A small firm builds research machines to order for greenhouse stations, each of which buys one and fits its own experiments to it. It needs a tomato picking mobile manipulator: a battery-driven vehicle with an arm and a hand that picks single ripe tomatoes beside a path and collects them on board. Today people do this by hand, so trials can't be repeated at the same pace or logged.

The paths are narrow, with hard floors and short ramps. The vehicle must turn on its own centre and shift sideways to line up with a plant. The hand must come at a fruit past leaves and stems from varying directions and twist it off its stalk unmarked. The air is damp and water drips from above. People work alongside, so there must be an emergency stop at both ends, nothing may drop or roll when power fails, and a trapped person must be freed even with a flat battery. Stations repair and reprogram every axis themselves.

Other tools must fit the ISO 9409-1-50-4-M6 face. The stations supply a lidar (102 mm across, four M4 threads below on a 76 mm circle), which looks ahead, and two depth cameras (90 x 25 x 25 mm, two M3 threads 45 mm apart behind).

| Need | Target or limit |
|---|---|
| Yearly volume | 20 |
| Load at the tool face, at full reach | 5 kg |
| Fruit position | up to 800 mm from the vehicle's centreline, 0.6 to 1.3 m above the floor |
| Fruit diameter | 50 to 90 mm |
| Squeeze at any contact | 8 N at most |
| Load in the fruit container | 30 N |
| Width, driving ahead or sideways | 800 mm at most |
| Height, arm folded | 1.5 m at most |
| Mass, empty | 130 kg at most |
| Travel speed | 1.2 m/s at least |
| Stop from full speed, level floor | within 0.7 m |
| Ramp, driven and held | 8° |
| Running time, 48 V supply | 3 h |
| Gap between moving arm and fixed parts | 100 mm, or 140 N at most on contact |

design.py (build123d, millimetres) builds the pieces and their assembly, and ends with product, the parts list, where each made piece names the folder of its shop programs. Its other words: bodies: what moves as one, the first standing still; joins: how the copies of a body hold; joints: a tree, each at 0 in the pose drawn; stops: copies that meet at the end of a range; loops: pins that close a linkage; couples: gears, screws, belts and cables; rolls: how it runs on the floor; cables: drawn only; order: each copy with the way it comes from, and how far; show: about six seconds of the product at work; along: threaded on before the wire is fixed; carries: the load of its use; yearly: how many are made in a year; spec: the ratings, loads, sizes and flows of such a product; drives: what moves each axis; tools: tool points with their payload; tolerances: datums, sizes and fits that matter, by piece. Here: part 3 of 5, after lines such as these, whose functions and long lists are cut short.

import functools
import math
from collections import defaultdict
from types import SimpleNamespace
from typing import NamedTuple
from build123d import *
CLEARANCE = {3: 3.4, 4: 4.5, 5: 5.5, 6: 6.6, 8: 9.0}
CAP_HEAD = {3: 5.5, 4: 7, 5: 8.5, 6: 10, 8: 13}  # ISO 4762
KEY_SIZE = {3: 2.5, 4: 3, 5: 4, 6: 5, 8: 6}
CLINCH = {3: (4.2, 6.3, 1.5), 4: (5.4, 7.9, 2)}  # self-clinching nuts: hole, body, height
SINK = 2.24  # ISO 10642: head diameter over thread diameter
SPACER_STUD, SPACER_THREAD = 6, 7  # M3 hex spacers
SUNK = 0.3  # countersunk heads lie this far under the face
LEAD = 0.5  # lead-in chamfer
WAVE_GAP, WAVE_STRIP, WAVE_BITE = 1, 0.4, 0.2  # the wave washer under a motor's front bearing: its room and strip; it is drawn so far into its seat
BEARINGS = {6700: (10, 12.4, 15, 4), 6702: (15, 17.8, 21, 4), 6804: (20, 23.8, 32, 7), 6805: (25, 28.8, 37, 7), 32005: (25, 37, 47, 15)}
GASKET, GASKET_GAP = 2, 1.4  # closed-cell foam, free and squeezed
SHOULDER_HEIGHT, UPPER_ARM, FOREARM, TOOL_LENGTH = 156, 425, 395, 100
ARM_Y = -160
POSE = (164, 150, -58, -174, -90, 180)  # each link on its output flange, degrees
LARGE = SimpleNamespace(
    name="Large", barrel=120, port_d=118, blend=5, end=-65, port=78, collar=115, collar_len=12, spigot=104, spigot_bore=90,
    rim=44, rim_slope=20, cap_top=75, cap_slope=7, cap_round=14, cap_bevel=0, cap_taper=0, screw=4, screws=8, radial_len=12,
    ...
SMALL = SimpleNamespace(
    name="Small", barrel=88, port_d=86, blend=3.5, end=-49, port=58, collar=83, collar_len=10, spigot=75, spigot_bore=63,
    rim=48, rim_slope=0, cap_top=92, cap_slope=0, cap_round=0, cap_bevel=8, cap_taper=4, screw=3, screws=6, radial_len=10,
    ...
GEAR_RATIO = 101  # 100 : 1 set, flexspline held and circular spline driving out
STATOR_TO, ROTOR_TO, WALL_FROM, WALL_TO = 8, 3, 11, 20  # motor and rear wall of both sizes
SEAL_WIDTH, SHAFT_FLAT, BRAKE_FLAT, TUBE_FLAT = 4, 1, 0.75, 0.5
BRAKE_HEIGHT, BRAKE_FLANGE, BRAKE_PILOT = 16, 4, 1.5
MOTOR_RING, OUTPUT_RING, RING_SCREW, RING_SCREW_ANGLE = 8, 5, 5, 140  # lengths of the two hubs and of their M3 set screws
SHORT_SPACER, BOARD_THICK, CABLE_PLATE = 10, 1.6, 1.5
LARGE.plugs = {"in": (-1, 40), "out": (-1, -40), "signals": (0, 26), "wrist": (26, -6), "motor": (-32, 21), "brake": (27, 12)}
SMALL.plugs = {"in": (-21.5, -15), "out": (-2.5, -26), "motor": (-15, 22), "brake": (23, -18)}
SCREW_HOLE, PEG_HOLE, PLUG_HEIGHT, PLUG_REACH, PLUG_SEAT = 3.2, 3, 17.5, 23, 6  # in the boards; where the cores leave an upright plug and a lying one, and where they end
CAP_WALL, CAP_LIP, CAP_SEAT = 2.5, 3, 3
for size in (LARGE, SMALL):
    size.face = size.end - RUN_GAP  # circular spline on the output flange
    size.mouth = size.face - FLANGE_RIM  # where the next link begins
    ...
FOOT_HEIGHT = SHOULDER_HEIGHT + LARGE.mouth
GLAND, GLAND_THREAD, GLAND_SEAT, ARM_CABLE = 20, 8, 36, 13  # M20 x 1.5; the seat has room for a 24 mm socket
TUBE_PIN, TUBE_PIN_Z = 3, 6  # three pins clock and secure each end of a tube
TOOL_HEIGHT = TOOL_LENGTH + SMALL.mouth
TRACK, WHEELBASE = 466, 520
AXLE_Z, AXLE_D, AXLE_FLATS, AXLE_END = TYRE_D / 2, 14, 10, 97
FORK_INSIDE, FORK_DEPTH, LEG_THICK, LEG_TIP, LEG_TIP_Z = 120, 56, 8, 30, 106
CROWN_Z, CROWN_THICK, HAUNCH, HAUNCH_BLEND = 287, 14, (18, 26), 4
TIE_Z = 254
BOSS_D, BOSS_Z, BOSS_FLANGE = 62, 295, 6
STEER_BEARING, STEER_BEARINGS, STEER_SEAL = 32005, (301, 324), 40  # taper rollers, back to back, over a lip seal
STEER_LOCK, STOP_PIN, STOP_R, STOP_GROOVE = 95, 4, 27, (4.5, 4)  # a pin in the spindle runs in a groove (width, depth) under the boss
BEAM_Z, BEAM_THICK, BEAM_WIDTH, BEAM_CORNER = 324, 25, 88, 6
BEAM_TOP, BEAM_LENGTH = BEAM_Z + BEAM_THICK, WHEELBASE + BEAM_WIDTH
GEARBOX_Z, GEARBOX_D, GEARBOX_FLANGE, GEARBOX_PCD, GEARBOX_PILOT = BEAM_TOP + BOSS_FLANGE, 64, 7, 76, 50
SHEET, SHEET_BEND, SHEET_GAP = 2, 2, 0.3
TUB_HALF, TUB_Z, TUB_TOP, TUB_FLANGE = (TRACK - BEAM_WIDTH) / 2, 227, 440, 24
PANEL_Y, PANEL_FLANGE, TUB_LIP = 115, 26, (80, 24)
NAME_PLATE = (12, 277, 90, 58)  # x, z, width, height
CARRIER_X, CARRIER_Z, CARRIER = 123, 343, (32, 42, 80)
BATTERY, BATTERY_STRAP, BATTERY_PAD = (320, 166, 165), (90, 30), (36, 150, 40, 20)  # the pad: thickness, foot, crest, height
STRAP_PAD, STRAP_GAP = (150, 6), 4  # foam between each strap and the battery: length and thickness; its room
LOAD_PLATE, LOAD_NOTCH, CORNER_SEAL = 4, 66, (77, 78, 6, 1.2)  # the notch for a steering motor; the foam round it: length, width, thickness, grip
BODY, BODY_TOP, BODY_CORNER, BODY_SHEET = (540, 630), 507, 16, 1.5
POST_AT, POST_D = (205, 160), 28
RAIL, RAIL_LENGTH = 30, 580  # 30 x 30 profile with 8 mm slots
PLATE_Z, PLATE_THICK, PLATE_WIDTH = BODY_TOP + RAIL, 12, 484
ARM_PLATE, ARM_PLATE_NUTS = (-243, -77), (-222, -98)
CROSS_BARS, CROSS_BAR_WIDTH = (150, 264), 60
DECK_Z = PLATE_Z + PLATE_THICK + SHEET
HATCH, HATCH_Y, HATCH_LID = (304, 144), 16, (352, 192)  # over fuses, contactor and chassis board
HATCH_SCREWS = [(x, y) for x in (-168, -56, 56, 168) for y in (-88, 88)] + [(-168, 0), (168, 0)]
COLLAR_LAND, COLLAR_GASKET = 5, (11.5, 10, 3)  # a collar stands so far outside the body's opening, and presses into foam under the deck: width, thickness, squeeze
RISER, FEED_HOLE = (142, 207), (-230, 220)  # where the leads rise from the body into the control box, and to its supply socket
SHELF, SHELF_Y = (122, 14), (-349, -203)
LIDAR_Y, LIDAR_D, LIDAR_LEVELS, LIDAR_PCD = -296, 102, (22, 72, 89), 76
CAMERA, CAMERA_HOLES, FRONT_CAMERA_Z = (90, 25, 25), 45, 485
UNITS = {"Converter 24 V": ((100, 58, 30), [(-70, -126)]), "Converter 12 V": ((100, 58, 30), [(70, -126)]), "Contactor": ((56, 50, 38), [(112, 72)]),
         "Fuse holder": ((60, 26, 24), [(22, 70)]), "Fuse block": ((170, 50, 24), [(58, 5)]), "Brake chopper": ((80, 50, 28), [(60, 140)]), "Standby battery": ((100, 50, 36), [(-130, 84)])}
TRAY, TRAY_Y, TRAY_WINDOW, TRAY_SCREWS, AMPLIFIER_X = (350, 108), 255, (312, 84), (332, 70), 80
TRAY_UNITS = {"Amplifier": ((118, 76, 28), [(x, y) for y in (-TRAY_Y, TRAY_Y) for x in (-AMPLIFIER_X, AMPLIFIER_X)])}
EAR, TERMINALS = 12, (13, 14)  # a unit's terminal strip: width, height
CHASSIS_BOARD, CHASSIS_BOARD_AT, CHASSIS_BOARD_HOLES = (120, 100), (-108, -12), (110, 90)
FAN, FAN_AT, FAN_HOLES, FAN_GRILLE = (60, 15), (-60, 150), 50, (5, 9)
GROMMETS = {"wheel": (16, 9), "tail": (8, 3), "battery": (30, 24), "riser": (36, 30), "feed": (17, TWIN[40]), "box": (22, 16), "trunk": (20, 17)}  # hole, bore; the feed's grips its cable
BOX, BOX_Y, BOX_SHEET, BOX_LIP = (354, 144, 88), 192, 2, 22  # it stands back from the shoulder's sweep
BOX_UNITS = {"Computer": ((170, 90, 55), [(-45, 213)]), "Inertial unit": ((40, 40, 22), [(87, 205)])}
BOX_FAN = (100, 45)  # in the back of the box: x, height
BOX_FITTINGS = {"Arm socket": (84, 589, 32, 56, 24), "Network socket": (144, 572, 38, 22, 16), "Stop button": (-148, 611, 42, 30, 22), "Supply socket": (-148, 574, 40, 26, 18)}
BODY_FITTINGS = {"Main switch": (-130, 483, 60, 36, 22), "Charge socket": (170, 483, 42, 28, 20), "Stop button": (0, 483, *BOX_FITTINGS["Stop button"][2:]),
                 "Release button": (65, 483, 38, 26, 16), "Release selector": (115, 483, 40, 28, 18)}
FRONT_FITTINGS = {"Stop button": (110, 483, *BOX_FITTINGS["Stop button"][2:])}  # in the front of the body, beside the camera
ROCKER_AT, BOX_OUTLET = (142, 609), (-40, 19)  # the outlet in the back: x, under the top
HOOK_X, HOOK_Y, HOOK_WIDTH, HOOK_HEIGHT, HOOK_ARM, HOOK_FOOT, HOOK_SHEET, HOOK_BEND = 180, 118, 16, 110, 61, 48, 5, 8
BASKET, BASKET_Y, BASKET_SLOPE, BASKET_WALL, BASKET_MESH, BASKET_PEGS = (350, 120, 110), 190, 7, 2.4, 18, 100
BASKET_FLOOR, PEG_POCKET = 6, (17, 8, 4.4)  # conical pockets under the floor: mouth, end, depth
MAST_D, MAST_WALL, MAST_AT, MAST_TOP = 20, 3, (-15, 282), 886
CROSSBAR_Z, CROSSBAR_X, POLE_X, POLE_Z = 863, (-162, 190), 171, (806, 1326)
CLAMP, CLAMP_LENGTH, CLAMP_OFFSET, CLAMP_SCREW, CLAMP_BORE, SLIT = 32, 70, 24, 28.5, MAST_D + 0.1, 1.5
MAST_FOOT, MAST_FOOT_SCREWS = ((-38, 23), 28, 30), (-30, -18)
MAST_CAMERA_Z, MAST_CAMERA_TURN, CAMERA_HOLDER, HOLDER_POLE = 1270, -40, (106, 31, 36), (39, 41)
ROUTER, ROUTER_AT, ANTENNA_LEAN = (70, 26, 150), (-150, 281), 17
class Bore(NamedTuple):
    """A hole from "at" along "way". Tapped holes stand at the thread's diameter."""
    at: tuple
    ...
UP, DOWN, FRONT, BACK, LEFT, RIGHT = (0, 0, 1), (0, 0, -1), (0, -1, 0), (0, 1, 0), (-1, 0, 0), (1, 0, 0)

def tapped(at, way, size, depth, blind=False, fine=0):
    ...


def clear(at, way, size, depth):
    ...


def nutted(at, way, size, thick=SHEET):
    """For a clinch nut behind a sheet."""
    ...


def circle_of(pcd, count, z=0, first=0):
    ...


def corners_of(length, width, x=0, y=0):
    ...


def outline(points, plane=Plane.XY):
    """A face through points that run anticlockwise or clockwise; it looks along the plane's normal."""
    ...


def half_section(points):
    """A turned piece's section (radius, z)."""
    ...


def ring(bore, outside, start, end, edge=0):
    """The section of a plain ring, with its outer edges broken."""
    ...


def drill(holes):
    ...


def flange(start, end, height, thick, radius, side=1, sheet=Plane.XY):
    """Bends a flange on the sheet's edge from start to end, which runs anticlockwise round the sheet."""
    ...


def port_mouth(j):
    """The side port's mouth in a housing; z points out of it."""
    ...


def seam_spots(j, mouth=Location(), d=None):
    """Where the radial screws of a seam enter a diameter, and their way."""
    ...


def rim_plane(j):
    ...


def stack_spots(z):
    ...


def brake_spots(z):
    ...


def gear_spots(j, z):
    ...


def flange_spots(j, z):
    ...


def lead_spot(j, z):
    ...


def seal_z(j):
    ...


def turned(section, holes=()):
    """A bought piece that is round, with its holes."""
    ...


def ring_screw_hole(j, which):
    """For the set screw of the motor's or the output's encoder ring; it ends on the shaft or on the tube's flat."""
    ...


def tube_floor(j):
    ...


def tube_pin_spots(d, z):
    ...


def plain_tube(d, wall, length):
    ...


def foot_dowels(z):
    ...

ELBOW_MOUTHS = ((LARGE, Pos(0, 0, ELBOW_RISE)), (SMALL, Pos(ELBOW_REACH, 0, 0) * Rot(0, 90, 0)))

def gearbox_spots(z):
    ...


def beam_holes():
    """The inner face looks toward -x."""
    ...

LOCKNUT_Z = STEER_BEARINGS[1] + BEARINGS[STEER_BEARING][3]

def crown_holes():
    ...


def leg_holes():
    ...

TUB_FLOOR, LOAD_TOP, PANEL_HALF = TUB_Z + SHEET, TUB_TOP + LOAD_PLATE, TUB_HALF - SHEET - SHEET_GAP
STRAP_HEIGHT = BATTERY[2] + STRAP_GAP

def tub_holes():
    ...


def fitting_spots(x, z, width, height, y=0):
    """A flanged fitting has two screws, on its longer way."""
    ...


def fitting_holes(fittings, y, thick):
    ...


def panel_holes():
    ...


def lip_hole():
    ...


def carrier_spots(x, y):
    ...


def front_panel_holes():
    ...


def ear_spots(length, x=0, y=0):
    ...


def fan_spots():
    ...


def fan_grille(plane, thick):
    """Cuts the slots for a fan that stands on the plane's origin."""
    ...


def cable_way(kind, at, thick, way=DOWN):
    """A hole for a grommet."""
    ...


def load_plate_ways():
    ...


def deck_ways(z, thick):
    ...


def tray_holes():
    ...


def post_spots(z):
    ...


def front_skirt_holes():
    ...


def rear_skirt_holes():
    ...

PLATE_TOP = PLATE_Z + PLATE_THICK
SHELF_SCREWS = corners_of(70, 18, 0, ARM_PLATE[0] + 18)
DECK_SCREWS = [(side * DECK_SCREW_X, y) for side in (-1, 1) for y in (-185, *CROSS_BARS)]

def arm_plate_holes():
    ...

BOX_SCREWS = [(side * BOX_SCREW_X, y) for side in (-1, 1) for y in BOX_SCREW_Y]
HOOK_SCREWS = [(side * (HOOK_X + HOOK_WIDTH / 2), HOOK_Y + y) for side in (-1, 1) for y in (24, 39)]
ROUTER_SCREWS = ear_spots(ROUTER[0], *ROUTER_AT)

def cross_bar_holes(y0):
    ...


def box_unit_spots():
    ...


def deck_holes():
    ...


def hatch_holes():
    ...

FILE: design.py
def make_hatch_gasket():
    with BuildPart() as gasket:
        with BuildSketch():
            RectangleRounded(*HATCH_LID, 8)
            RectangleRounded(*HATCH, 10, mode=Mode.SUBTRACT)
            with Locations(*HATCH_SCREWS):
                Circle(CLEARANCE[4] / 2, mode=Mode.SUBTRACT)
        extrude(amount=GASKET)
    return gasket.part


def lidar_spots(z):
    return [(x, y + LIDAR_Y, z) for x, y, _ in circle_of(LIDAR_PCD, 4, 0, 45)]


def shelf_holes():
    return [clear((x, y, PLATE_Z), DOWN, 4, SHEET + 0.5) for x, y, *_ in SHELF_SCREWS + lidar_spots(0)]


def make_lidar_shelf():
    top, x, (front, back) = Plane.XY.offset(PLATE_Z - SHEET), SHELF[0] / 2 - SHEET - SHEET_BEND, SHELF_Y
    with BuildPart() as shelf:
        extrude(outline([(-x, front), (x, front), (x, back), (-x, back)], top), SHEET)
        flange((x, front), (x, back), SHELF[1], SHEET, SHEET_BEND, -1, top)
        flange((-x, back), (-x, front), SHELF[1], SHEET, SHEET_BEND, -1, top)
        drill(shelf_holes())
    return shelf.part


def lidar_holes():
    return [tapped(at, UP, 4, 8, True) for at in circle_of(LIDAR_PCD, 4, 0, 45)]


def make_lidar_base():
    with BuildPart() as base:
        revolve(ring(0, LIDAR_D, 0, LIDAR_LEVELS[0], 1), Axis.Z)
        with BuildSketch(Plane.YZ):
            with Locations((0, 12)):
                Circle(7)
        extrude(amount=LIDAR_D / 2 + 20)
        drill(lidar_holes())
    return base.part


def make_lidar_window():
    return turned(ring(LIDAR_D - 7, LIDAR_D - 1, *LIDAR_LEVELS[:2]))


def make_lidar_cap():
    start, top, r = *LIDAR_LEVELS[1:], LIDAR_D / 2
    with BuildPart() as cap:
        revolve(half_section([(0, start), (r, start), (r, top - 6), (r - 3, top - 2), (r - 12, top), (0, top)]), Axis.Z)
        with BuildSketch(Plane.XY.offset(start + 3)):
            with PolarLocations(r, 48):
                Rectangle(4, 2.4)
        extrude(amount=top - start, mode=Mode.SUBTRACT)
    return cap.part


def camera_holes():
    return [tapped((side * CAMERA_HOLES / 2, 0, 0), FRONT, 3, 4.5, True) for side in (-1, 1)]

def make_camera_case():
    """Its back lies at y = 0, with two M3 holes 45 apart."""
    length, depth, height = CAMERA
    with BuildPart() as case:
        with BuildSketch(Plane.XZ):
            SlotOverall(length, height)
        extrude(amount=depth)
        fillet(case.faces().sort_by(Axis.Y)[0].edges(), 1.5)
        with BuildSketch(Plane.XZ.offset(depth)):
            SlotOverall(length - 6, height - 6)
        extrude(amount=-2, mode=Mode.SUBTRACT)
        with Locations((-length / 2 - 5, -8, 0)):
            Box(14, 7, 11)  # USB plug
        drill(camera_holes())
    return case.part


def make_camera_glass():
    length, depth, height = CAMERA
    with BuildPart() as glass:
        with BuildSketch(Plane.XZ.offset(depth - 2)):
            SlotOverall(length - 6, height - 6)
        extrude(amount=1.8)
        with BuildSketch(Plane.XZ.offset(depth)):
            with Locations((-34, 0), (17, 0), (32, 0)):
                Circle(4)
            with Locations((-12, 0)):
                SlotOverall(17, 11)
        extrude(amount=-1.2, mode=Mode.SUBTRACT)
    return glass.part


# ---------------------------------------------------------------- control box, basket and mast
BOX_FRONT, BOX_TOP, BOX_FLOOR = BOX_Y - BOX[1] / 2, DECK_Z + BOX[2], DECK_Z + BOX_SHEET
BOX_LIP_X = BOX[0] / 2 - BOX_SHEET - SHEET_GAP
LID_SCREWS = [(side, BOX_Y + y, DECK_Z + 15) for side in (-1, 1) for y in (-50, 50)]
BOX_FAN_SEAT = Plane((BOX_FAN[0], BOX_FRONT + BOX[1] - BOX_SHEET, DECK_Z + BOX_FAN[1]), x_dir=RIGHT, z_dir=FRONT)


def box_fan_holes():
    return [clear(tuple(BOX_FAN_SEAT.from_local_coords((x, y, -BOX_SHEET))), FRONT, 4, BOX_SHEET + 0.5) for x, y in fan_spots()]


def box_ways():
    return [cable_way("riser", (*RISER, BOX_FLOOR), BOX_SHEET + SHEET), cable_way("box", (BOX_OUTLET[0], BOX_FRONT + BOX[1], BOX_TOP - BOX_OUTLET[1]), BOX_SHEET, FRONT)]


def box_holes():
    through = BOX_SHEET + 0.5
    holes = [clear((x, y, BOX_FLOOR), DOWN, 4, through) for x, y in BOX_SCREWS]
    holes += [nutted((x, y, BOX_FLOOR), DOWN, 4) for x, y in box_unit_spots()]
    holes += [nutted((side * BOX_LIP_X, y, z), (-side, 0, 0), 3) for side, y, z in LID_SCREWS]
    return holes + fitting_holes(BOX_FITTINGS, BOX_FRONT, BOX_SHEET) + box_ways() + box_fan_holes()


def make_control_box():
    bend, floor = BOX_SHEET + SHEET_BEND, Plane.XY.offset(DECK_Z)
    corners = corners_of(2 * (BOX_LIP_X - bend), BOX[1] - 2 * bend, 0, BOX_Y)
    with BuildPart() as box:
        extrude(outline(corners, floor), BOX_SHEET)
        for k, (start, end) in enumerate(zip(corners, corners[1:] + corners[:1])):
            flange(start, end, BOX_LIP if k % 2 else BOX[2] - BOX_SHEET - SHEET_GAP, BOX_SHEET, SHEET_BEND, sheet=floor)
        with Locations((ROCKER_AT[0], BOX_FRONT, ROCKER_AT[1])):
            Box(19.2, 6, 12.9, mode=Mode.SUBTRACT)
        fan_grille(BOX_FAN_SEAT, BOX_SHEET)  # air comes in by the lid's side vents and leaves here
        drill(box_holes())
    return box.part


def lid_holes():
    holes = [clear((side * BOX[0] / 2, y, z), (-side, 0, 0), 3, BOX_SHEET + 0.5) for side, y, z in LID_SCREWS]
    return holes + [nutted((side * BASKET_PEGS, BASKET_Y, BOX_TOP), DOWN, 4) for side in (-1, 1)]


def make_box_lid():
    top = Plane.XY.offset(BOX_TOP - BOX_SHEET)
    corners = corners_of(BOX[0] - 2 * (BOX_SHEET + SHEET_BEND), BOX[1], 0, BOX_Y)
    with BuildPart() as lid:
        extrude(outline(corners, top), BOX_SHEET)
        flange(corners[1], corners[2], BOX[2] - 1, BOX_SHEET, SHEET_BEND, -1, top)
        flange(corners[3], corners[0], BOX[2] - 1, BOX_SHEET, SHEET_BEND, -1, top)
        with BuildSketch(Plane.YZ):  # vents
            with Locations((BOX_Y, DECK_Z + 52)):
                with GridLocations(12, 0, 9, 1):
                    SlotOverall(36, 4, rotation=90)
        extrude(amount=BOX[0], both=True, mode=Mode.SUBTRACT)
        drill(lid_holes())
    return lid.part


def panel_fitting(width, height, body, knob):
    """A bought socket or switch; its flange lies on y = 0, and knob is the section of what stands out in front."""
    with BuildPart() as fitting:
        with BuildSketch(Plane.XZ):
            RectangleRounded(width, height, 3)
        extrude(amount=2)
        revolve(outline([(0, 24), (body / 2, 24, LEAD), (body / 2, -2), *knob]), Axis.Y)
        drill([clear(at, FRONT, 3, 2.5) for at in fitting_spots(0, 0, width, height)])
    return fitting.part


KNOBS = {"Arm socket": [(13, -2), (13, -30, 2), (9, -30), (9, -42), (0, -42)], "Network socket": [(9, -2), (9, -7), (6, -7), (6, -3), (0, -3)],
         "Stop button": [(9, -2), (9, -16), (13.5, -16), (13.5, -25, 4), (0, -27)], "Supply socket": [(10, -2), (10, -22, 2), (0, -22)],
         "Main switch": [(16, -2), (16, -8), (8, -8), (8, -24, 2), (0, -24)], "Charge socket": [(11, -2), (11, -5), (12.5, -5), (12.5, -14, 1.5), (0, -14)],
         "Release button": [(10, -2), (10, -9), (8, -9), (8, -7), (0, -7)], "Release selector": [(11, -2), (11, -5), (8, -5), (8, -18, 1.5), (0, -18)]}


def make_rocker_switch():
    with BuildPart() as switch:
        Box(21, 15, 2, align=(Align.CENTER, Align.CENTER, Align.MIN))
        Box(19, 12.7, 11, align=(Align.CENTER, Align.CENTER, Align.MAX))
        extrude(outline([(-8.3, 2), (8.3, 2), (8.3, 5.1), (-8.3, 3.1)], Plane.XZ), 5, both=True)
        with Locations((-3.5, 0, -11), (3.5, 0, -11)):
            Box(0.8, 4.8, 6.1, align=(Align.CENTER, Align.CENTER, Align.MAX))
    return switch.part


def hook_holes(side):
    return [clear((x, y, DECK_Z + HOOK_SHEET), DOWN, 4, HOOK_SHEET + 0.5) for x, y in HOOK_SCREWS if x * side > 0]


def make_right_cable_hook():
    face, start, top = Plane((0, HOOK_Y + HOOK_SHEET, 0), x_dir=RIGHT, z_dir=FRONT), DECK_Z + HOOK_SHEET + HOOK_BEND, DECK_Z + HOOK_HEIGHT
    outer, tip = HOOK_X + HOOK_WIDTH, HOOK_X + HOOK_ARM
    with BuildPart() as hook:
        extrude(outline([(HOOK_X, start), (outer, start), (outer, top - 10, 2), (tip, top - 10, 2), (tip, top, 2), (HOOK_X, top, 2)], face), HOOK_SHEET)
        flange((HOOK_X, start), (outer, start), HOOK_FOOT, HOOK_SHEET, HOOK_BEND, -1, face)
        drill(hook_holes(1))
    return hook.part


def make_left_cable_hook():
    with BuildPart() as hook:
        add(mirror(make_right_cable_hook(), Plane.YZ, mode=Mode.PRIVATE))
    return hook.part


def make_basket():
    length, width, height = BASKET
    flare = lambda z: 2 * z * math.tan(math.radians(BASKET_SLOPE))
    with BuildPart() as basket:
        for z, more in ((0, 0), (height - 10, 0), (height - 3, 12), (height, 12)):
            with BuildSketch(Plane.XY.offset(z)):
                RectangleRounded(length + flare(z) + more, width + flare(z) + more, 16 + more / 2)
        loft(ruled=True)
        with BuildSketch(Plane.XZ):  # grips at both ends
            end = (length + flare(height)) / 2
            Polygon((-end + 4, height - 27), (end - 4, height - 27), (end + 24, height - 2), (end + 24, height), (-end - 24, height), (-end - 24, height - 2), align=None)
        extrude(amount=40, both=True)
        for z in (BASKET_FLOOR, height):
            with BuildSketch(Plane.XY.offset(z)):
                RectangleRounded(length + flare(z) - 2 * BASKET_WALL, width + flare(z) - 2 * BASKET_WALL, 16 - BASKET_WALL)
        loft(mode=Mode.SUBTRACT)
        for plane, span, rows in ((Plane.XZ, length, 7), (Plane.YZ, width, 5)):
            count = int((span - 40) // BASKET_MESH)
            with BuildSketch(plane):
                with Locations(*[((k - (count - row % 2) / 2) * BASKET_MESH, 14 + row * BASKET_MESH / 2) for row in range(rows) for k in range(count + 1 - row % 2)]):
                    RegularPolygon(5.5, 4)
            extrude(amount=length, both=True, mode=Mode.SUBTRACT)
        with GridLocations(2 * BASKET_PEGS, 0, 2, 1):  # over two screw heads on the lid
            Cone(PEG_POCKET[0] / 2, PEG_POCKET[1] / 2, PEG_POCKET[2], align=(Align.CENTER, Align.CENTER, Align.MIN), mode=Mode.SUBTRACT)
    return basket.part


def make_mast_post():
    return plain_tube(MAST_D, MAST_WALL, MAST_TOP - DECK_Z)


def make_crossbar():
    return plain_tube(MAST_D, MAST_WALL, CROSSBAR_X[1] - CROSSBAR_X[0])


def make_camera_pole():
    return plain_tube(MAST_D, MAST_WALL, POLE_Z[1] - POLE_Z[0])


def pinch_holes(at, way, width):
    """A screw across a slit: clear on its own side, tapped beyond."""
    return [clear(at, way, 5, width / 2), tapped(tuple(Vector(at) + Vector(way) * width / 2), way, 5, width / 2 + 0.5)]


def cross_clamp_holes():
    return pinch_holes((CLAMP / 2, CLAMP_SCREW, 0), LEFT, CLAMP) + pinch_holes((0, -CLAMP_SCREW, CLAMP / 2), DOWN, CLAMP)


def make_cross_clamp():
    """An upright bore behind and a level one in front, each slit to its end."""
    reach = CLAMP_LENGTH / 2 - CLAMP_OFFSET / 2
    with BuildPart() as clamp:
        Box(CLAMP, CLAMP_LENGTH, CLAMP)
        drill([Bore((0, CLAMP_OFFSET / 2, CLAMP / 2), DOWN, CLAMP_BORE, CLAMP + 1), Bore((CLAMP / 2, -CLAMP_OFFSET / 2, 0), LEFT, CLAMP_BORE, CLAMP + 1)])
        with Locations((0, CLAMP_LENGTH / 2, 0)):
            Box(SLIT, 2 * reach, CLAMP, mode=Mode.SUBTRACT)
        with Locations((0, -CLAMP_LENGTH / 2, 0)):
            Box(CLAMP, 2 * reach, SLIT, mode=Mode.SUBTRACT)
        drill(cross_clamp_holes())
    return clamp.part


def mast_foot_holes():
    _, width, height = MAST_FOOT
    return [clear((x, 0, height), DOWN, 6, height + 0.5) for x in MAST_FOOT_SCREWS] + pinch_holes((16.5, width / 2, height / 2), FRONT, width)


def make_mast_foot():
    (left, right), width, height = MAST_FOOT
    with BuildPart() as foot:
        extrude(outline(corners_of(right - left, width, (left + right) / 2)), height)
        drill([Bore((0, 0, height), DOWN, CLAMP_BORE, height + 1)])
        extrude(outline(corners_of(right, SLIT, right / 2)), height, mode=Mode.SUBTRACT)
        drill(mast_foot_holes())
    return foot.part


HOLDER_BACK, HOLDER_LUG = 5, 14  # the camera takes 3 mm of screw at most
HOLDER_SCREW_Y = HOLDER_POLE[1] - CAMERA[1] + 17


def make_camera_holder():
    """The camera's back lies at y = 0; the pole stands behind its right end."""
    (length, depth, height), x, y = CAMERA_HOLDER, HOLDER_POLE[0], HOLDER_POLE[1] - CAMERA[1]
    with BuildPart() as holder:
        with BuildSketch(Plane.XY.offset(-height / 2)):
            with Locations((0, HOLDER_BACK - (CAMERA[1] + HOLDER_BACK) / 2)):
                RectangleRounded(length, CAMERA[1] + HOLDER_BACK, 2)
            with Locations((x, y)):
                Circle(MAST_D / 2 + 4)
                Rectangle(20, 2 * y, align=(Align.CENTER, Align.MAX))
                Rectangle(HOLDER_LUG, 22, align=(Align.CENTER, Align.MIN))
                Circle(MAST_D / 2 + 0.15, mode=Mode.SUBTRACT)
                Rectangle(SLIT, 23, align=(Align.CENTER, Align.MIN), mode=Mode.SUBTRACT)
        extrude(amount=height)
        with BuildSketch(Plane.XZ):
            SlotOverall(CAMERA[0] + 0.6, CAMERA[2] + 0.6)
            with Locations((-length / 2, 0)):
                Rectangle(24, 12)
        extrude(amount=depth, mode=Mode.SUBTRACT)
        drill([clear((side * CAMERA_HOLES / 2, 0, 0), BACK, 3, HOLDER_BACK + 0.5) for side in (-1, 1)] + [clear((x + HOLDER_LUG / 2, HOLDER_SCREW_Y, 0), LEFT, 4, HOLDER_LUG + 0.5)]
              + [Bore((CAMERA_HOLES / 2, HOLDER_BACK, 0), BACK, 6.5, 30)])
    return holder.part


def make_router():
    length, width, height = ROUTER
    with BuildPart() as router:
        Box(length, width, height, align=(Align.CENTER, Align.CENTER, Align.MIN))
        fillet(router.edges().filter_by(Axis.Z), 4)
        Box(length + 2 * EAR, width - 8, 3, align=(Align.CENTER, Align.CENTER, Align.MIN))
        with BuildSketch(Plane((-22, 3, height - 4), x_dir=RIGHT, z_dir=FRONT)) as paddle:
            Polygon((-5, 0), (5, 0), (5, 60), (11, 90), (9, 170), (0, 186), (-7, 170), (-9, 90), (-5, 60), rotation=-ANTENNA_LEAN, align=None)
        extrude(amount=6)
        drill([clear((x, y, 3), DOWN, 4, 3.5) for x, y in ear_spots(length)])
    return router.part


# ---------------------------------------------------------------- standard parts
def key_socket(size, top, depth):
    with BuildSketch(Plane.XY.offset(top)) as socket:
        RegularPolygon(size / 2, 6, major_radius=False)
    extrude(socket.sketch, -depth, mode=Mode.SUBTRACT)


def cap_screw(d, length):
    with BuildPart() as screw:
        revolve(half_section([(0, -length), (d / 2, -length, 0.1 * d), (d / 2, 0), (CAP_HEAD[d] / 2, 0), (CAP_HEAD[d] / 2, d, 0.1 * d), (0, d)]), Axis.Z)
        key_socket(KEY_SIZE[d], d, 0.55 * d)
    return screw.part


def button_screw(d, length):
    with BuildPart() as screw:
        revolve(half_section([(0, -length), (d / 2, -length, 0.1 * d), (d / 2, 0), (0.95 * d, 0), (0.95 * d, 0.1 * d), (0.75 * d, 0.38 * d), (0.42 * d, 0.55 * d), (0, 0.55 * d)]), Axis.Z)
        key_socket(0.625 * d, 0.55 * d, 0.35 * d)
    return screw.part


def sunk_screw(d, length):
    with BuildPart() as screw:
        revolve(half_section([(0, -length), (d / 2, -length, 0.1 * d), (d / 2, -(SINK - 1) * d / 2), (SINK * d / 2, 0), (0, 0)]), Axis.Z)
        key_socket(0.625 * d, 0, 0.4 * d)
    return screw.part


def make_set_screw():
    with BuildPart() as screw:
        revolve(half_section([(0, -RING_SCREW), (1.5, -RING_SCREW, LEAD), (1.5, 0), (0, 0)]), Axis.Z)
        key_socket(1.5, 0, 2)
    return screw.part


def make_tapping_screw():
    return turned(half_section([(0, -9.5), (0.3, -9.5), (1.45, -7.2), (1.45, 0), (2.75, 0), (2.75, 1.4), (1.8, 2.4), (0, 2.4)]))


def hex_piece(flats, height, bore=0):
    with BuildPart() as part:
        with BuildSketch():
            RegularPolygon(flats / 2, 6, major_radius=False)
            if bore:
                Circle(bore / 2, mode=Mode.SUBTRACT)
        extrude(amount=height)
    return part.part


def nylon_nut(d, flats, hexagon, height):  # ISO 10511
    with BuildPart() as nut:
        add(hex_piece(flats, hexagon, d))
        revolve(half_section([(d / 2, hexagon), (0.47 * flats, hexagon), (0.4 * flats, height), (d / 2, height)]), Axis.Z)
    return nut.part


def clinch_nut(size):
    hole, body, height = CLINCH[size]
    return turned(half_section([(size / 2, -0.9), (hole / 2, -0.9), (hole / 2, 0), (body / 2, 0), (body / 2, height), (size / 2, height)]))


def spacer(length):
    with BuildPart() as part:
        add(hex_piece(5, length))
        revolve(ring(0, 3, -SPACER_STUD, 0), Axis.Z)
        revolve(ring(0, 3, length - SPACER_THREAD, length), Axis.Z, mode=Mode.SUBTRACT)
    return part.part


def dowel(d, length):
    return turned(ring(0, d, 0, length, d / 10))


def bearing_inner(number):
    bore, inner, _, width = BEARINGS[number]
    return turned(ring(bore, inner, 0, width))


def bearing_outer(number):
    _, inner, outside, width = BEARINGS[number]
    return turned(ring(inner + 0.1, outside, 0, width, 0.3))


def grommet(hole, thick):
    """Its groove takes a sheet between z = -thick and 0."""
    r, bore = hole / 2, dict(GROMMETS.values())[hole] / 2
    return turned(half_section([(bore, 1.5), (r + 1.5, 1.5, 0.6), (r + 1.5, 0), (r, 0), (r, -thick), (r + 1, -thick), (r, -thick - 1.5), (bore, -thick - 1.5)]))


def make_tube_plug():
    r = MAST_D / 2 - MAST_WALL + 0.04
    return turned(half_section([(0, 1.5), (MAST_D / 2, 1.5, 1), (MAST_D / 2, 0), (r, 0), (r, -10, LEAD), (r - 1.5, -10), (r - 1.5, -0.5), (0, -0.5)]))


def make_gland():
    with BuildPart() as gland:
        add(hex_piece(24, 4))
        revolve(half_section([(0, -GLAND_THREAD), (GLAND / 2, -GLAND_THREAD), (GLAND / 2, 6), (12.5, 6), (12.5, 20), (9, 27), (0, 27)]), Axis.Z)
        revolve(ring(0, ARM_CABLE, -GLAND_THREAD, 27), Axis.Z, mode=Mode.SUBTRACT)
    return gland.part


# ---------------------------------------------------------------- where each copy stands, on which body, and how it goes in
PLACES, BODIES = defaultdict(list), defaultdict(list, frame=[])
JOINS, JOINTS, STOPS, COUPLES, DRIVES, LOOPS, CABLES, WHEELS = [], [], [], [], [], [], [], []
HERE = Location()
# Every metal thread without a nylon insert goes in with medium threadlocker.
SCREW_KINDS = {"Cap": ("ISO4762", cap_screw), "Button": ("ISO7380", button_screw), "Countersunk": ("ISO10642", sunk_screw)}


def point(at, spot=(0, 0, 0)):
    return [round(v, 4) for v in Plane(at).from_local_coords(spot)]


def heading(at, way=UP):
    plane = Plane(at)
    return [round(v, 7) for v in (plane.from_local_coords(way) - plane.origin).normalized()]


def copy(piece, at=HERE, body="frame"):
    PLACES[piece].append(at)
    BODIES[body].append(f"{piece}-{len(PLACES[piece])}")
    return BODIES[body][-1]


def put(copies, at=HERE, way=UP, travel=60):
    return {"put": [copies] if isinstance(copies, str) else list(copies), "from": heading(at, way), "travel": travel}


def first(name):
    return {"put": [name]}


def wrapped(name, how):
    return {"put": [name], "in_place": how}


def aside(name, steps, at=HERE, way=UP, travel=100):
    """Built as a group first, then put in."""
    return [{"group": name, "steps": steps}, put("@" + name, at, way, travel)]


def join(one, other, how):
    JOINS.append([one, other, how])


def screws(kind, size, length, heads, at=HERE, body="frame", over=0):
    """Screws at the mouths of heads (holes, or pairs of spot and way), or over that far before them; one step for each way."""
    ways = defaultdict(list)
    for spot, way, *_ in heads:
        seat = Vector(spot) + Vector(way) * (SUNK * (kind == "Countersunk") - over)
        ways[tuple(round(-v, 7) for v in way)].append(copy(f"{kind} screw M{size}x{length}", at * Location(Plane(seat, z_dir=-Vector(way))), body))
    return [put(names, at, way, length + 3) for way, names in ways.items()]


def grommets(holes, sheet):
    steps = []
    for hole in holes:
        at = Location(Plane(hole.at, z_dir=-Vector(hole.way)))
        name = copy(f"Grommet {hole.d}x{hole.depth - 0.5:g}", at)
        join(name, sheet, "snap")
        steps.append(put(name, at, UP, 10))
    return steps


def with_nuts(sheet, holes, at=HERE):
    """A sheet, with a clinch nut pressed in behind each of its holes that takes one."""
    ways = defaultdict(list)
    for hole in holes:
        for size in (size for size, (d, _, _) in CLINCH.items() if d == hole.d):
            ways[hole.way].append(copy(f"Clinch nut M{size}", at * Location(Plane(Vector(hole.at) + Vector(hole.way) * (hole.depth - 0.5), z_dir=hole.way))))
            join(ways[hole.way][-1], sheet, "press")
    return [first(sheet)] + [put(names, at, way, 5) for way, names in ways.items()]


def along(spots, way, z=None):
    return [((*spot[:2], spot[2] if z is None else z), way) for spot in spots]


def hinge(name, on, moves, at, axis=UP, spot=(0, 0, 0), **more):
    JOINTS.append({"name": name, "type": "hinge", "on": on, "moves": moves, "at": point(at, spot), "axis": heading(at, axis), **more})


def bearing(number, at, shaft_body, housing_body, shaft, housing, seated="press", on_shaft="press"):
    rings = [copy(f"Bearing {number} inner ring", at, shaft_body), copy(f"Bearing {number} outer ring", at, housing_body)]
    join(rings[0], shaft, on_shaft)
    join(rings[1], housing, seated)
    return rings


def route(body, at, *marks):
    """Points of a cable, each (x, y, z, way)."""
    return [[body, point(at, mark[:3]), heading(at, mark[3])] for mark in marks]


def cable(d, through, finish="black rubber"):
    CABLES.append({"d": d, "finish": finish, "through": through})


# ---- carrier
def corner(name, x, y):
    at, fork, wheel = Pos(x, y, 0) * Rot(0, 0, 180 * (x > 0)), name + " fork", name + " wheel"  # +x looks inward
    hub = at * Location(Plane((0, 0, AXLE_Z), x_dir=UP, z_dir=RIGHT))
    boss, spindle = copy("Bearing boss", at), copy("Spindle", at, fork)
    seats = (Pos(0, 0, STEER_BEARINGS[0]), Pos(0, 0, LOCKNUT_Z) * Rot(180, 0, 0))
    low, high = (bearing(STEER_BEARING, at * seat, fork, "frame", spindle, boss) for seat in seats)
    seal, stop = copy("Steering seal", at * Pos(0, 0, BOSS_Z + LEAD)), copy("Stop pin", at * Pos(STOP_R, 0, CROWN_Z + 1.5), fork)
    join(seal, boss, "press")
    join(stop, spindle, "press")
    # A sleeve through the open boss backs the lower cone while the spindle is pressed in; the upper bearing then goes on with the spindle's flange on the anvil.
    pivot = [first(boss), put(low, at, DOWN, 25), put(seal, at, DOWN, 10), *aside(name + " spindle", [first(spindle), put(stop, at, UP, 10)], at, DOWN, 65), put(high, at, UP, 35)]
    steps = aside(name + " pivot", [*pivot, put(copy("Locknut", at * Pos(0, 0, LOCKNUT_Z), fork), at, UP, 25)], at, UP, 75)
    gearmotor = [copy(piece, at) for piece in ("Gearbox flange", "Gearbox ring gear", "Steering motor")] + [copy("Gearbox output", at, fork)]
    steps += [put(gearmotor, at, UP, 40), *screws("Cap", 5, 25, along(gearbox_spots(GEARBOX_Z + GEARBOX_FLANGE), DOWN), at)]
    bench, legs = [first(copy("Fork crown", at, fork))], []
    for turn in (0, 180):
        side = at * Rot(0, 0, turn) * Location(Plane((FORK_INSIDE / 2, 0, 0), x_dir=BACK, z_dir=RIGHT))
        legs.append(copy("Fork leg", side, fork))
        bench += [put(legs[-1], side, UP, 20), *screws("Countersunk", 6, 16, leg_holes(), side, fork)]
    steps += aside(fork, bench, at, DOWN, 20) + screws("Countersunk", 6, 20, crown_holes()[:4], at, fork)
    motor = [copy("Hub stator", hub, fork), copy("Hub shell", hub, wheel), copy("Tyre", hub, wheel), copy("Hub brake", hub, fork), copy("Hub brake disc", hub, wheel)]
    steps.append(put(motor, at, DOWN, 160))
    for turn in (0, 180):
        end = hub * Rot(turn, 0, 0) * Pos(0, 0, FORK_INSIDE / 2 + LEG_THICK)
        steps += [put(copy("Axle washer", end, fork), end, UP, 35), put(copy("Axle nut", end * Pos(0, 0, 2.5), fork), end, UP, 30)]
    tie = copy("Cable tie", at * Pos((FORK_INSIDE + LEG_THICK) / 2, 0, TIE_Z) * Rot(0, 180, 0), fork)
    join(tie, legs[0], "tie")
    hinge(name + " steering", "frame", fork, at, range=[-STEER_LOCK, STEER_LOCK])
    STOPS.extend({"joint": name + " steering", "at": side * STEER_LOCK, "between": [stop, boss]} for side in (-1, 1))
    hinge(name + " wheel", fork, wheel, HERE, RIGHT, (x, y, AXLE_Z))
    DRIVES.append({"joint": name + " steering", "by": gearmotor[2:], "rated": 14, "peak": 40, "speed": 120})
    DRIVES.append({"joint": name + " wheel", "by": motor[:2], "rated": 15, "peak": 35, "speed": 660, "brake": True})
    WHEELS.append([name + " wheel", motor[2]])
    return steps + [wrapped(tie, "tied")]


CORNERS = {"front left": (-TRACK / 2, -WHEELBASE / 2), "front right": (TRACK / 2, -WHEELBASE / 2), "rear right": (TRACK / 2, WHEELBASE / 2), "rear left": (-TRACK / 2, WHEELBASE / 2)}


def fittings(table, at, y):
    steps = []
    for piece, (x, z, width, height, _) in table.items():
        steps += [put(copy(piece, at * Pos(x, y, z)), at, FRONT, 30), *screws("Button", 3, 6, along(fitting_spots(x, z, width, height, y), BACK), at, over=2)]
    return steps


def units(table, z, end=0):
    steps = []
    for piece, ((size, _, _), places) in table.items():
        places = [(x, y) for x, y in places if y * end >= 0]
        steps += [put([copy(piece, Pos(x, y, z) * Rot(0, 0, 180 * (y < -PANEL_Y))) for x, y in places]), *screws("Cap", 4, 8, along([at for place in places for at in ear_spots(size, *place)], DOWN, z + 3))]
    return steps


def carrier():
    tub = copy("Battery tub")
    steps = with_nuts(tub, tub_holes())
    for turn in (0, 180):
        at = Rot(0, 0, turn) * Pos(TRACK / 2, 0, BEAM_Z)
        steps += [put(copy("Side beam", at), at, RIGHT, 30), *screws("Cap", 6, 16, beam_holes()[-3:], at, over=SHEET)]
    steps += [put([copy("Post", Pos(*at)) for at in post_spots(BEAM_TOP)], travel=20), *screws("Cap", 8, 40, along(post_spots(BEAM_Z), UP))]
    for turn in (0, 180):
        at = Rot(0, 0, turn) * Pos(TUB_HALF - SHEET, 0, TUB_FLOOR + 10)
        pad = copy("Battery pad", at)
        join(pad, tub, "glue")
        steps.append(put(pad, at, LEFT, 20))
    battery = copy("Battery", Pos(0, 0, TUB_FLOOR))  # to be changed, it is pulled out to the rear by its handle, straps and all
    steps.append(put(battery, travel=220))
    for side, name in ((-1, "left strap"), (1, "right strap")):
        at = Pos(side * BATTERY_STRAP[0], 0, TUB_FLOOR)
        strap, pad = copy("Battery strap", at), copy("Strap pad", at * Pos(0, 0, STRAP_HEIGHT - STRAP_PAD[1]))
        join(pad, strap, "glue")
        steps += aside(name, [first(strap), put(pad, way=DOWN, travel=STRAP_HEIGHT)], travel=220)
    steps += screws("Cap", 4, 6, tub_holes()[:4], over=SHEET)
    panel, (x, z, _, _) = copy("Front panel"), NAME_PLATE
    plate = copy("Name plate", Location(Plane((x, -PANEL_Y, z), x_dir=RIGHT, z_dir=FRONT)))
    join(plate, panel, "glue")
    bench = [*with_nuts(panel, front_panel_holes()), put(plate, way=FRONT, travel=10)]
    for side in (-1, 1):
        at = Pos(side * CARRIER_X, -PANEL_Y, CARRIER_Z + CARRIER[2] / 2 - 8)
        holder, block = copy("Terminal carrier", at * Pos(0, 0, 8)), copy("Terminal block", at * Pos(0, 0, 8))
        join(block, holder, "glue")
        bench += [put(holder, way=FRONT, travel=10), *screws("Button", 4, 8, along(carrier_spots(side * CARRIER_X, -PANEL_Y), BACK), over=4), put(block, way=FRONT, travel=40)]
    steps += aside("front panel", bench, way=FRONT, travel=40)
    rear = Rot(0, 0, 180)
    steps += aside("rear panel", with_nuts(copy("Rear panel", rear), panel_holes(), rear), way=BACK, travel=40)
    for at in (HERE, rear):
        steps += screws("Button", 4, 6, panel_holes(), at, over=SHEET + SHEET_GAP)
    steps += screws("Button", 4, 6, [lip_hole()])
    for name, (x, y) in CORNERS.items():
        steps += corner(name, x, y)
    shelf = copy("Load plate")
    seals = [copy("Corner seal", Pos(x, y, LOAD_TOP) * Rot(0, 0, 180 * (x > 0))) for x, y in CORNERS.values()]
    for seal in seals:
        join(seal, shelf, "glue")
    steps += [put(shelf, travel=80), put(seals), *grommets(load_plate_ways(), shelf), *screws("Cap", 4, 8, tub_holes()[4:8], over=LOAD_PLATE), *units(UNITS, LOAD_TOP)]
    for end, name in ((-1, "front tray"), (1, "rear tray")):
        at = Pos(0, end * TRAY_Y, TUB_TOP)
        steps += aside(name, [first(copy("Amplifier tray", at)), *units(TRAY_UNITS, TUB_TOP, end)], way=DOWN, travel=45) + screws("Button", 4, 8, tray_holes()[:4], at)
    steps += [put(copy("Fan", Pos(*FAN_AT, LOAD_TOP))), *screws("Cap", 4, 20, along(fan_spots(), DOWN, FAN[1]), Pos(*FAN_AT, LOAD_TOP))]
    feet, top = corners_of(*CHASSIS_BOARD_HOLES, *CHASSIS_BOARD_AT), LOAD_TOP + SHORT_SPACER
    steps += [put([copy("Short spacer", Pos(x, y, LOAD_TOP)) for x, y in feet], travel=12), put(copy("Chassis board", Pos(*CHASSIS_BOARD_AT, top))), *screws("Cap", 3, 6, along(feet, DOWN, top + BOARD_THICK))]
    lens = Pos(0, -BODY[1] / 2, FRONT_CAMERA_Z)
    cover, skirts, neck = copy("Body cover"), (copy("Front skirt"), copy("Rear skirt", rear)), copy("Riser neck", Pos(*RISER, BODY_TOP))
    collar = [copy("Hatch collar", Pos(0, HATCH_Y, BODY_TOP) * at) for at in (HERE, rear)]
    for one, other in (skirts, collar, *((piece, cover) for piece in (*skirts, *collar, neck))):
        join(one, other, "weld")
    bench = [first(cover), *(put(skirt, way=DOWN, travel=20) for skirt in skirts), *(put(piece, travel=40) for piece in (*collar, neck)),
             *with_nuts(skirts[0], front_skirt_holes())[1:], *fittings(FRONT_FITTINGS, HERE, -BODY[1] / 2),
             *with_nuts(skirts[1], rear_skirt_holes(), rear)[1:], *fittings(BODY_FITTINGS, rear, -BODY[1] / 2), *grommets(deck_ways(BODY_TOP, BODY_SHEET), cover),
             put([copy("Camera case", lens), copy("Camera glass", lens)], way=FRONT, travel=20),
             put([copy("Washer M3", lens * Location(Plane((hole.at[0], BODY_SHEET, 0), z_dir=BACK))) for hole in camera_holes()], way=BACK, travel=10), *screws("Cap", 3, 5, camera_holes(), lens, over=BODY_SHEET + 0.5)]
    return steps + aside("body", bench, travel=80)


def deck():
    steps = []
    for side in (-1, 1):
        at = Pos(side * POST_AT[0], 0, PLATE_Z)
        steps.append(put(copy("Deck rail", at * Pos(0, 0, -RAIL / 2)), travel=20))
        for y in (*ARM_PLATE_NUTS[::-1], *(y0 - 12 for y0 in CROSS_BARS)):
            steps.append(put(copy("Slot nut", at * Pos(0, y, 0)), way=(0, math.copysign(1, y), 0), travel=RAIL_LENGTH / 2 - abs(y) + 12))
    plate, dowels = copy("Arm plate"), [copy("Dowel pin 6x20", Pos(x, y + ARM_Y, z)) for x, y, z in foot_dowels(PLATE_Z)]
    for pin in dowels:
        join(pin, plate, "press")
    lidar = Pos(0, LIDAR_Y, PLATE_Z)
    bench = [first(plate), put(dowels, travel=20), put(copy("Lidar shelf"), way=DOWN, travel=20), *screws("Cap", 4, 10, along(SHELF_SCREWS, UP, PLATE_Z - SHEET)),
             put([copy(piece, lidar) for piece in ("Lidar base", "Lidar window", "Lidar cap")], travel=20), *screws("Cap", 4, 8, lidar_holes(), lidar, over=SHEET)]
    steps += aside("arm plate", bench, travel=30) + screws("Countersunk", 8, 60, arm_plate_holes()[:2]) + screws("Countersunk", 6, 20, arm_plate_holes()[2:6])
    steps += [put([copy("Middle bar"), copy("Rear bar")], travel=20), *screws("Countersunk", 6, 20, [hole for y in CROSS_BARS for hole in cross_bar_holes(y)[:2]]),
              *screws("Countersunk", 8, 60, cross_bar_holes(CROSS_BARS[0])[2:4])]
    sheet, foam = copy("Deck"), copy("Collar gasket", Pos(0, HATCH_Y, PLATE_TOP - COLLAR_GASKET[1]))
    join(foam, sheet, "glue")
    steps += [*aside("deck", [*with_nuts(sheet, deck_holes()), put(foam, way=DOWN, travel=40)], travel=120), *grommets(deck_ways(DECK_Z, SHEET)[1:], sheet), *screws("Button", 4, 10, along(DECK_SCREWS, DOWN, DECK_Z))]
    gasket, hatch = copy("Hatch gasket", Pos(0, HATCH_Y, DECK_Z)), Pos(0, HATCH_Y, DECK_Z + GASKET_GAP)
    join(gasket, sheet, "glue")
    return steps + [put(gasket, travel=20), put(copy("Hatch", hatch), travel=20), *screws("Button", 4, 8, hatch_holes(), hatch)]

def equipment():
    box = copy("Control box")
    rocker = copy("Rocker switch", Location(Plane((ROCKER_AT[0], BOX_FRONT, ROCKER_AT[1]), x_dir=RIGHT, z_dir=FRONT)))
    join(rocker, box, "snap")
    steps = [*aside("control box", with_nuts(box, box_holes()) + units(BOX_UNITS, BOX_FLOOR), travel=20), *screws("Cap", 4, 12, along(BOX_SCREWS, DOWN, BOX_FLOOR)), *grommets(box_ways()[:1], "Deck-1"), *grommets(box_ways()[1:], box),
             *fittings(BOX_FITTINGS, HERE, BOX_FRONT), put(rocker, way=FRONT, travel=20)]
    fan = Location(BOX_FAN_SEAT)
    steps += [put(copy("Fan", fan), way=FRONT, travel=10), *screws("Cap", 4, 25, box_fan_holes()), put([copy("Nut M4", fan * Pos(x, y, FAN[1])) for x, y in fan_spots()], way=FRONT, travel=10)]
    lid = copy("Box lid")
    steps += [*aside("lid", with_nuts(lid, lid_holes()), travel=100), *screws("Button", 3, 6, lid_holes()[:4]), *screws("Cap", 4, 6, lid_holes()[4:])]
    steps += [put([copy("Left cable hook"), copy("Right cable hook")], travel=120), *screws("Button", 4, 16, hook_holes(-1) + hook_holes(1))]
    steps += [put(copy("Router", Pos(*ROUTER_AT, DECK_Z)), way=BACK), *screws("Cap", 4, 12, along(ROUTER_SCREWS, DOWN, DECK_Z + 3))]
    base = Pos(*MAST_AT, DECK_Z)
    foot, post = copy("Mast foot", base), copy("Mast post", base)
    steps += [put(foot, way=BACK), *screws("Cap", 6, 40, mast_foot_holes()[:2], base), put(post, travel=110), *screws("Cap", 5, 25, mast_foot_holes()[2:3], base)]
    bar_y, pole_y = MAST_AT[1] + CLAMP_OFFSET, MAST_AT[1]
    knots = [Pos(x, bar_y - CLAMP_OFFSET / 2, CROSSBAR_Z) * Rot(0, 0, 180) for x in (MAST_AT[0], POLE_X)]
    clamps = [copy("Cross clamp", at) for at in knots]
    bar, pole = copy("Crossbar", Pos(CROSSBAR_X[0], bar_y, CROSSBAR_Z) * Rot(0, 90, 0)), copy("Camera pole", Pos(POLE_X, pole_y, POLE_Z[0]))
    steps += [put(clamps[0], travel=50), put(bar, way=LEFT, travel=240), put(clamps[1], way=RIGHT, travel=50), put(pole, travel=90)]
    for at in knots:
        steps += screws("Cap", 5, 30, cross_clamp_holes()[::2], at)
    lens = Pos(POLE_X, pole_y, MAST_CAMERA_Z) * Rot(0, 0, MAST_CAMERA_TURN) * Pos(-HOLDER_POLE[0], CAMERA[1] - HOLDER_POLE[1], 0)
    holder = copy("Camera holder", lens)
    bench = [first(holder), put([copy("Camera case", lens), copy("Camera glass", lens)], lens, FRONT, 30), *screws("Cap", 3, 8, camera_holes(), lens, over=HOLDER_BACK)]
    nut = lens * Location(Plane((HOLDER_POLE[0] - HOLDER_LUG / 2, HOLDER_SCREW_Y, 0), z_dir=LEFT))
    steps += aside("mast camera", bench, travel=80) + screws("Cap", 4, 20, [((HOLDER_POLE[0] + HOLDER_LUG / 2, HOLDER_SCREW_Y, 0), LEFT)], lens) + [put(copy("Nut M4", nut), nut, UP, 8)]
    for tube, clamp in ((post, foot), (post, clamps[0]), (bar, clamps[0]), (bar, clamps[1]), (pole, clamps[1]), (pole, holder)):
        join(tube, clamp, "clamp")
    ends = [(post, (*MAST_AT, MAST_TOP), UP), *((bar, (x, bar_y, CROSSBAR_Z), way) for x, way in zip(CROSSBAR_X, (LEFT, RIGHT))), *((pole, (POLE_X, pole_y, z), way) for z, way in zip(POLE_Z, (DOWN, UP)))]
    for tube, spot, way in ends:
        plug = copy("Tube plug", Location(Plane(spot, z_dir=way)))
        join(plug, tube, "press")
        steps.append(put(plug, way=way, travel=15))
    basket = copy("Basket", Pos(0, BASKET_Y, BOX_TOP))
    join(basket, lid, "rests")
    return steps + [put(basket, travel=10)]  # under the folded hand


# ---- arm
def arm_joint(j, name, at, out, body, out_body, limits, sense):
    """Builds a joint on the bench. at: its housing; out: its output flange; sense: 1 if the output moves, -1 if the housing does."""
    turning, size = name + " rotor", j.name + " "
    part = lambda piece, on=body, frame=at: copy(size + piece, frame, on)
    housing, coils, shaft, magnets, plate = part("housing"), part("stator"), part("motor shaft", turning), part("rotor", turning), part("front plate")
    # Both bearings are pressed on the shaft. A wave washer under the front one holds the rear one on its shoulder, which sets the motor encoder's air gap;
    # the outer rings then set in a retaining compound that can be pulled apart.
    rear, front = (bearing(j.bearing, at * Pos(0, 0, z), turning, body, shaft, seat, "glue") for z, seat in ((WALL_FROM, housing), (j.front_bearing, plate)))
    washer = part("wave washer", body, at * Pos(0, 0, j.front_bearing - WAVE_GAP - WAVE_BITE))
    # One seal behind the gear and one on the shaft's nose keep the grease in; the output seal, with its lip outward, keeps spray and dust from the gear.
    seal, nose_seal = part("shaft seal", body, at * Pos(0, 0, seal_z(j))), part("nose seal", out_body, out * Pos(0, 0, j.nose_floor + SEAL_WIDTH) * Rot(180, 0, 0))
    output_seal, clocked = part("output seal", body, at * Pos(0, 0, j.end)), at * Rot(0, 0, RING_SCREW_ANGLE)
    cam, spline = part("wave generator", turning), part("circular spline", out_body, out)
    gear = [part("flexspline"), part("roller outer ring"), part("roller inner ring", out_body, out), spline, cam]
    flange_, tube = part("output flange", out_body, out), part("centre tube", out_body, clocked)
    # The third bearing is pressed into the bare shaft; the centre tube slides into it later and sets in retaining compound.
    steady = bearing(j.tube_bearing, at * Pos(0, 0, j.tube_bearing_z), out_body, turning, tube, shaft, on_shaft="glue")
    gasket, tie_plate = part("cap gasket", body, at * Location(rim_plane(j))), copy("Cable plate", at * Pos(0, 0, j.cable_plate_z), body)
    bush = copy("Grommet 20x1.5", at * Pos(0, 0, j.cable_plate_z + CABLE_PLATE), body)
    join(bush, tie_plate, "snap")
    for one, other in ((coils, housing), (magnets, shaft), (cam, shaft), (tube, flange_), (gasket, housing)):
        join(one, other, "glue")
    for one, other in ((seal, plate), (nose_seal, flange_), (output_seal, housing)):
        join(one, other, "press")

    def encoder(which, on):
        hole = ring_screw_hole(j, which)
        seat = clocked * Location(Plane(Vector(hole.at) + Vector(hole.way) * (hole.depth - 0.5 - RING_SCREW), z_dir=-Vector(hole.way)))
        return [put(part(which + " encoder", on, clocked), at, UP, 40), put(copy("Set screw", seat, on), seat, UP, 15)]

    steps = [first(housing), put(coils, at, DOWN, 85),
             *aside(turning, [first(shaft), put(steady, at, UP, 25), put(magnets, at, UP, 75), put(rear, at, UP, 50), put(front, at, DOWN, 55)], at, DOWN, 125),
             *aside(name + " plate", [first(plate), put(seal, at, DOWN, 10), put(washer, at, UP, 12)], at, DOWN, 60),
             put(gear, at, DOWN, 50), *screws("Cap", j.screw, j.gear_screw, along(gear_spots(j, j.roller + 1), UP), at, body), put(output_seal, at, DOWN, 15),
             *aside(name + " output", [first(flange_), put(nose_seal, at, UP, 15), put(tube, at, UP, 20)], at, DOWN, 135),
             *screws("Cap", j.screw, j.flange_screw, along(flange_spots(j, j.face - j.web), UP), out, out_body),
             put([part("brake"), part("brake disc", turning)], at, UP, 60), *screws("Cap", j.screw, j.brake_screw, along(brake_spots(WALL_TO + BRAKE_FLANGE), DOWN), at, body),
             put([copy(j.spacer_piece, at * Pos(*spot), body) for spot in stack_spots(WALL_TO)], at, UP, 55),
             *encoder("motor", turning), put(part("ring sleeve", out_body), at, UP, 20), put(copy(j.board, at * Pos(0, 0, j.board_z), body), at, UP, 30),
             put([copy("Short spacer", at * Pos(*spot), body) for spot in stack_spots(j.board_top)], at, UP, 25), *encoder("output", out_body),
             put(tie_plate, at, UP, 15), put(bush, at, UP, 10), put(gasket, at, UP, 55), put(part("cap"), at, UP, 55),
             put([copy("Sealing screw", at * Pos(*spot), body) for spot in stack_spots(j.cable_plate_z + CABLE_PLATE + CAP_SEAT)], at, UP, 40)]
    hinge(name, *(body, out_body)[::sense], at, range=limits)
    hinge(turning, body, turning, at)
    COUPLES.append({"follows": turning, "drive": name, "ratio": sense * GEAR_RATIO, "between": [cam, spline], "unit": True})  # the held flexspline lies between the two
    DRIVES.append({"joint": name, "by": [coils, magnets], "rated": j.rated, "peak": j.peak, "speed": 180, "brake": True})
    lead, under, top = lead_spot(j, 0)[:2], j.board_z - 3, j.board_top
    if j is LARGE:  # the motor's plug lies under the board
        motor = [(*lead, under - 16, UP), (-42, -19, under, (-0.6, 0.8, 0)), (-44, 2.5, under, (0.55, 0.84, 0)), (-38.5, 11, under, (0.55, 0.84, 0))]
        holding = [(33, 7, WALL_TO + BRAKE_HEIGHT, UP), (39, 10, top, UP), (33, 11, top + 11, LEFT), (*j.plugs["brake"], top + PLUG_SEAT, DOWN)]
    else:
        motor = [(*lead, WALL_TO + BRAKE_HEIGHT, UP), (31, 7, under, UP), (31, 7, top + 14, UP), (12, 12, top + 27, (-1, 0.3, 0)), (*j.plugs["motor"], top + PLUG_HEIGHT, DOWN), (*j.plugs["motor"], top + PLUG_SEAT, DOWN)]
        holding = [(23, -7, WALL_TO + BRAKE_HEIGHT, UP), (31, -7, under, UP), (31, -7, top, UP), (28, -12, top + 11, FRONT), (*j.plugs["brake"], top + PLUG_SEAT, DOWN)]
    cable(j.motor_lead, route(body, at, (*lead, STATOR_TO + 2, UP), *motor), "red rubber")
    cable(1.5, route(body, at, *holding), "blue rubber")
    return steps


def seam(j, mouth, body, band=None):
    """Radial screws through a collar into the spigot, and the band that is stretched over them."""
    return screws("Countersunk", j.screw, j.radial_len, seam_spots(j), mouth, body) + [wrapped(copy(band or j.name + " seam band", mouth, body), "opened")]


def link_tube(j, piece, mouth, length, body):
    tube, far = copy(piece, mouth * Pos(0, 0, tube_floor(j)), body), mouth * Pos(0, 0, length + 2 * tube_floor(j)) * Rot(180, 0, 0)
    bench = [first(tube)]
    for at in (mouth, far):
        end = copy(j.name + " tube end", at, body)
        join(end, tube, "glue")
        bench.append(put(end, at, DOWN, 30))
        for spot, way in tube_pin_spots(j.port_d - 1.2, tube_floor(j) + TUBE_PIN_Z):
            seat = at * Location(Plane(spot, z_dir=way))
            pin = copy(f"Dowel pin {TUBE_PIN}x{j.tube_pin}", seat, body)
            join(pin, end, "press")
            bench.append(put(pin, seat, DOWN, 20))
    return aside(piece.lower(), bench, mouth, UP, 30) + seam(j, mouth, body)


def on_flange(j, mouth, turn=0):
    """A joint whose output flange sits in this mouth."""
    return mouth * Pos(0, 0, -j.mouth) * Rot(0, 0, turn)


def at_flange(j, housing, turn):
    """The mouth that sits on this joint's output flange."""
    return housing * Pos(0, 0, j.mouth) * Rot(0, 0, turn)


FOOT = Pos(0, ARM_Y, DECK_Z)
FOOT_MOUTH = FOOT * Pos(0, 0, FOOT_HEIGHT)
J1 = on_flange(LARGE, FOOT_MOUTH, POSE[0])
J2 = on_flange(LARGE, J1 * port_mouth(LARGE), POSE[1])
J3 = J2 * Pos(UPPER_ARM, 0, 0) * Rot(0, 0, 180)
ELBOW = at_flange(LARGE, J3, POSE[2]) * ELBOW_MOUTHS[0][1].inverse()
J4 = ELBOW * Pos(FOREARM, 0, 0) * Rot(0, 180, 0)
J5 = at_flange(SMALL, J4, POSE[3]) * port_mouth(SMALL).inverse()
J6 = at_flange(SMALL, J5, POSE[4]) * port_mouth(SMALL).inverse()
TOOL = at_flange(SMALL, J6, POSE[5]) * Pos(0, 0, -TOOL_HEIGHT)
GRIPPER = TOOL * Rot(180, 0, 0)
TURNS, ELBOW_FOLD = [-360, 360], POSE[2] + 180
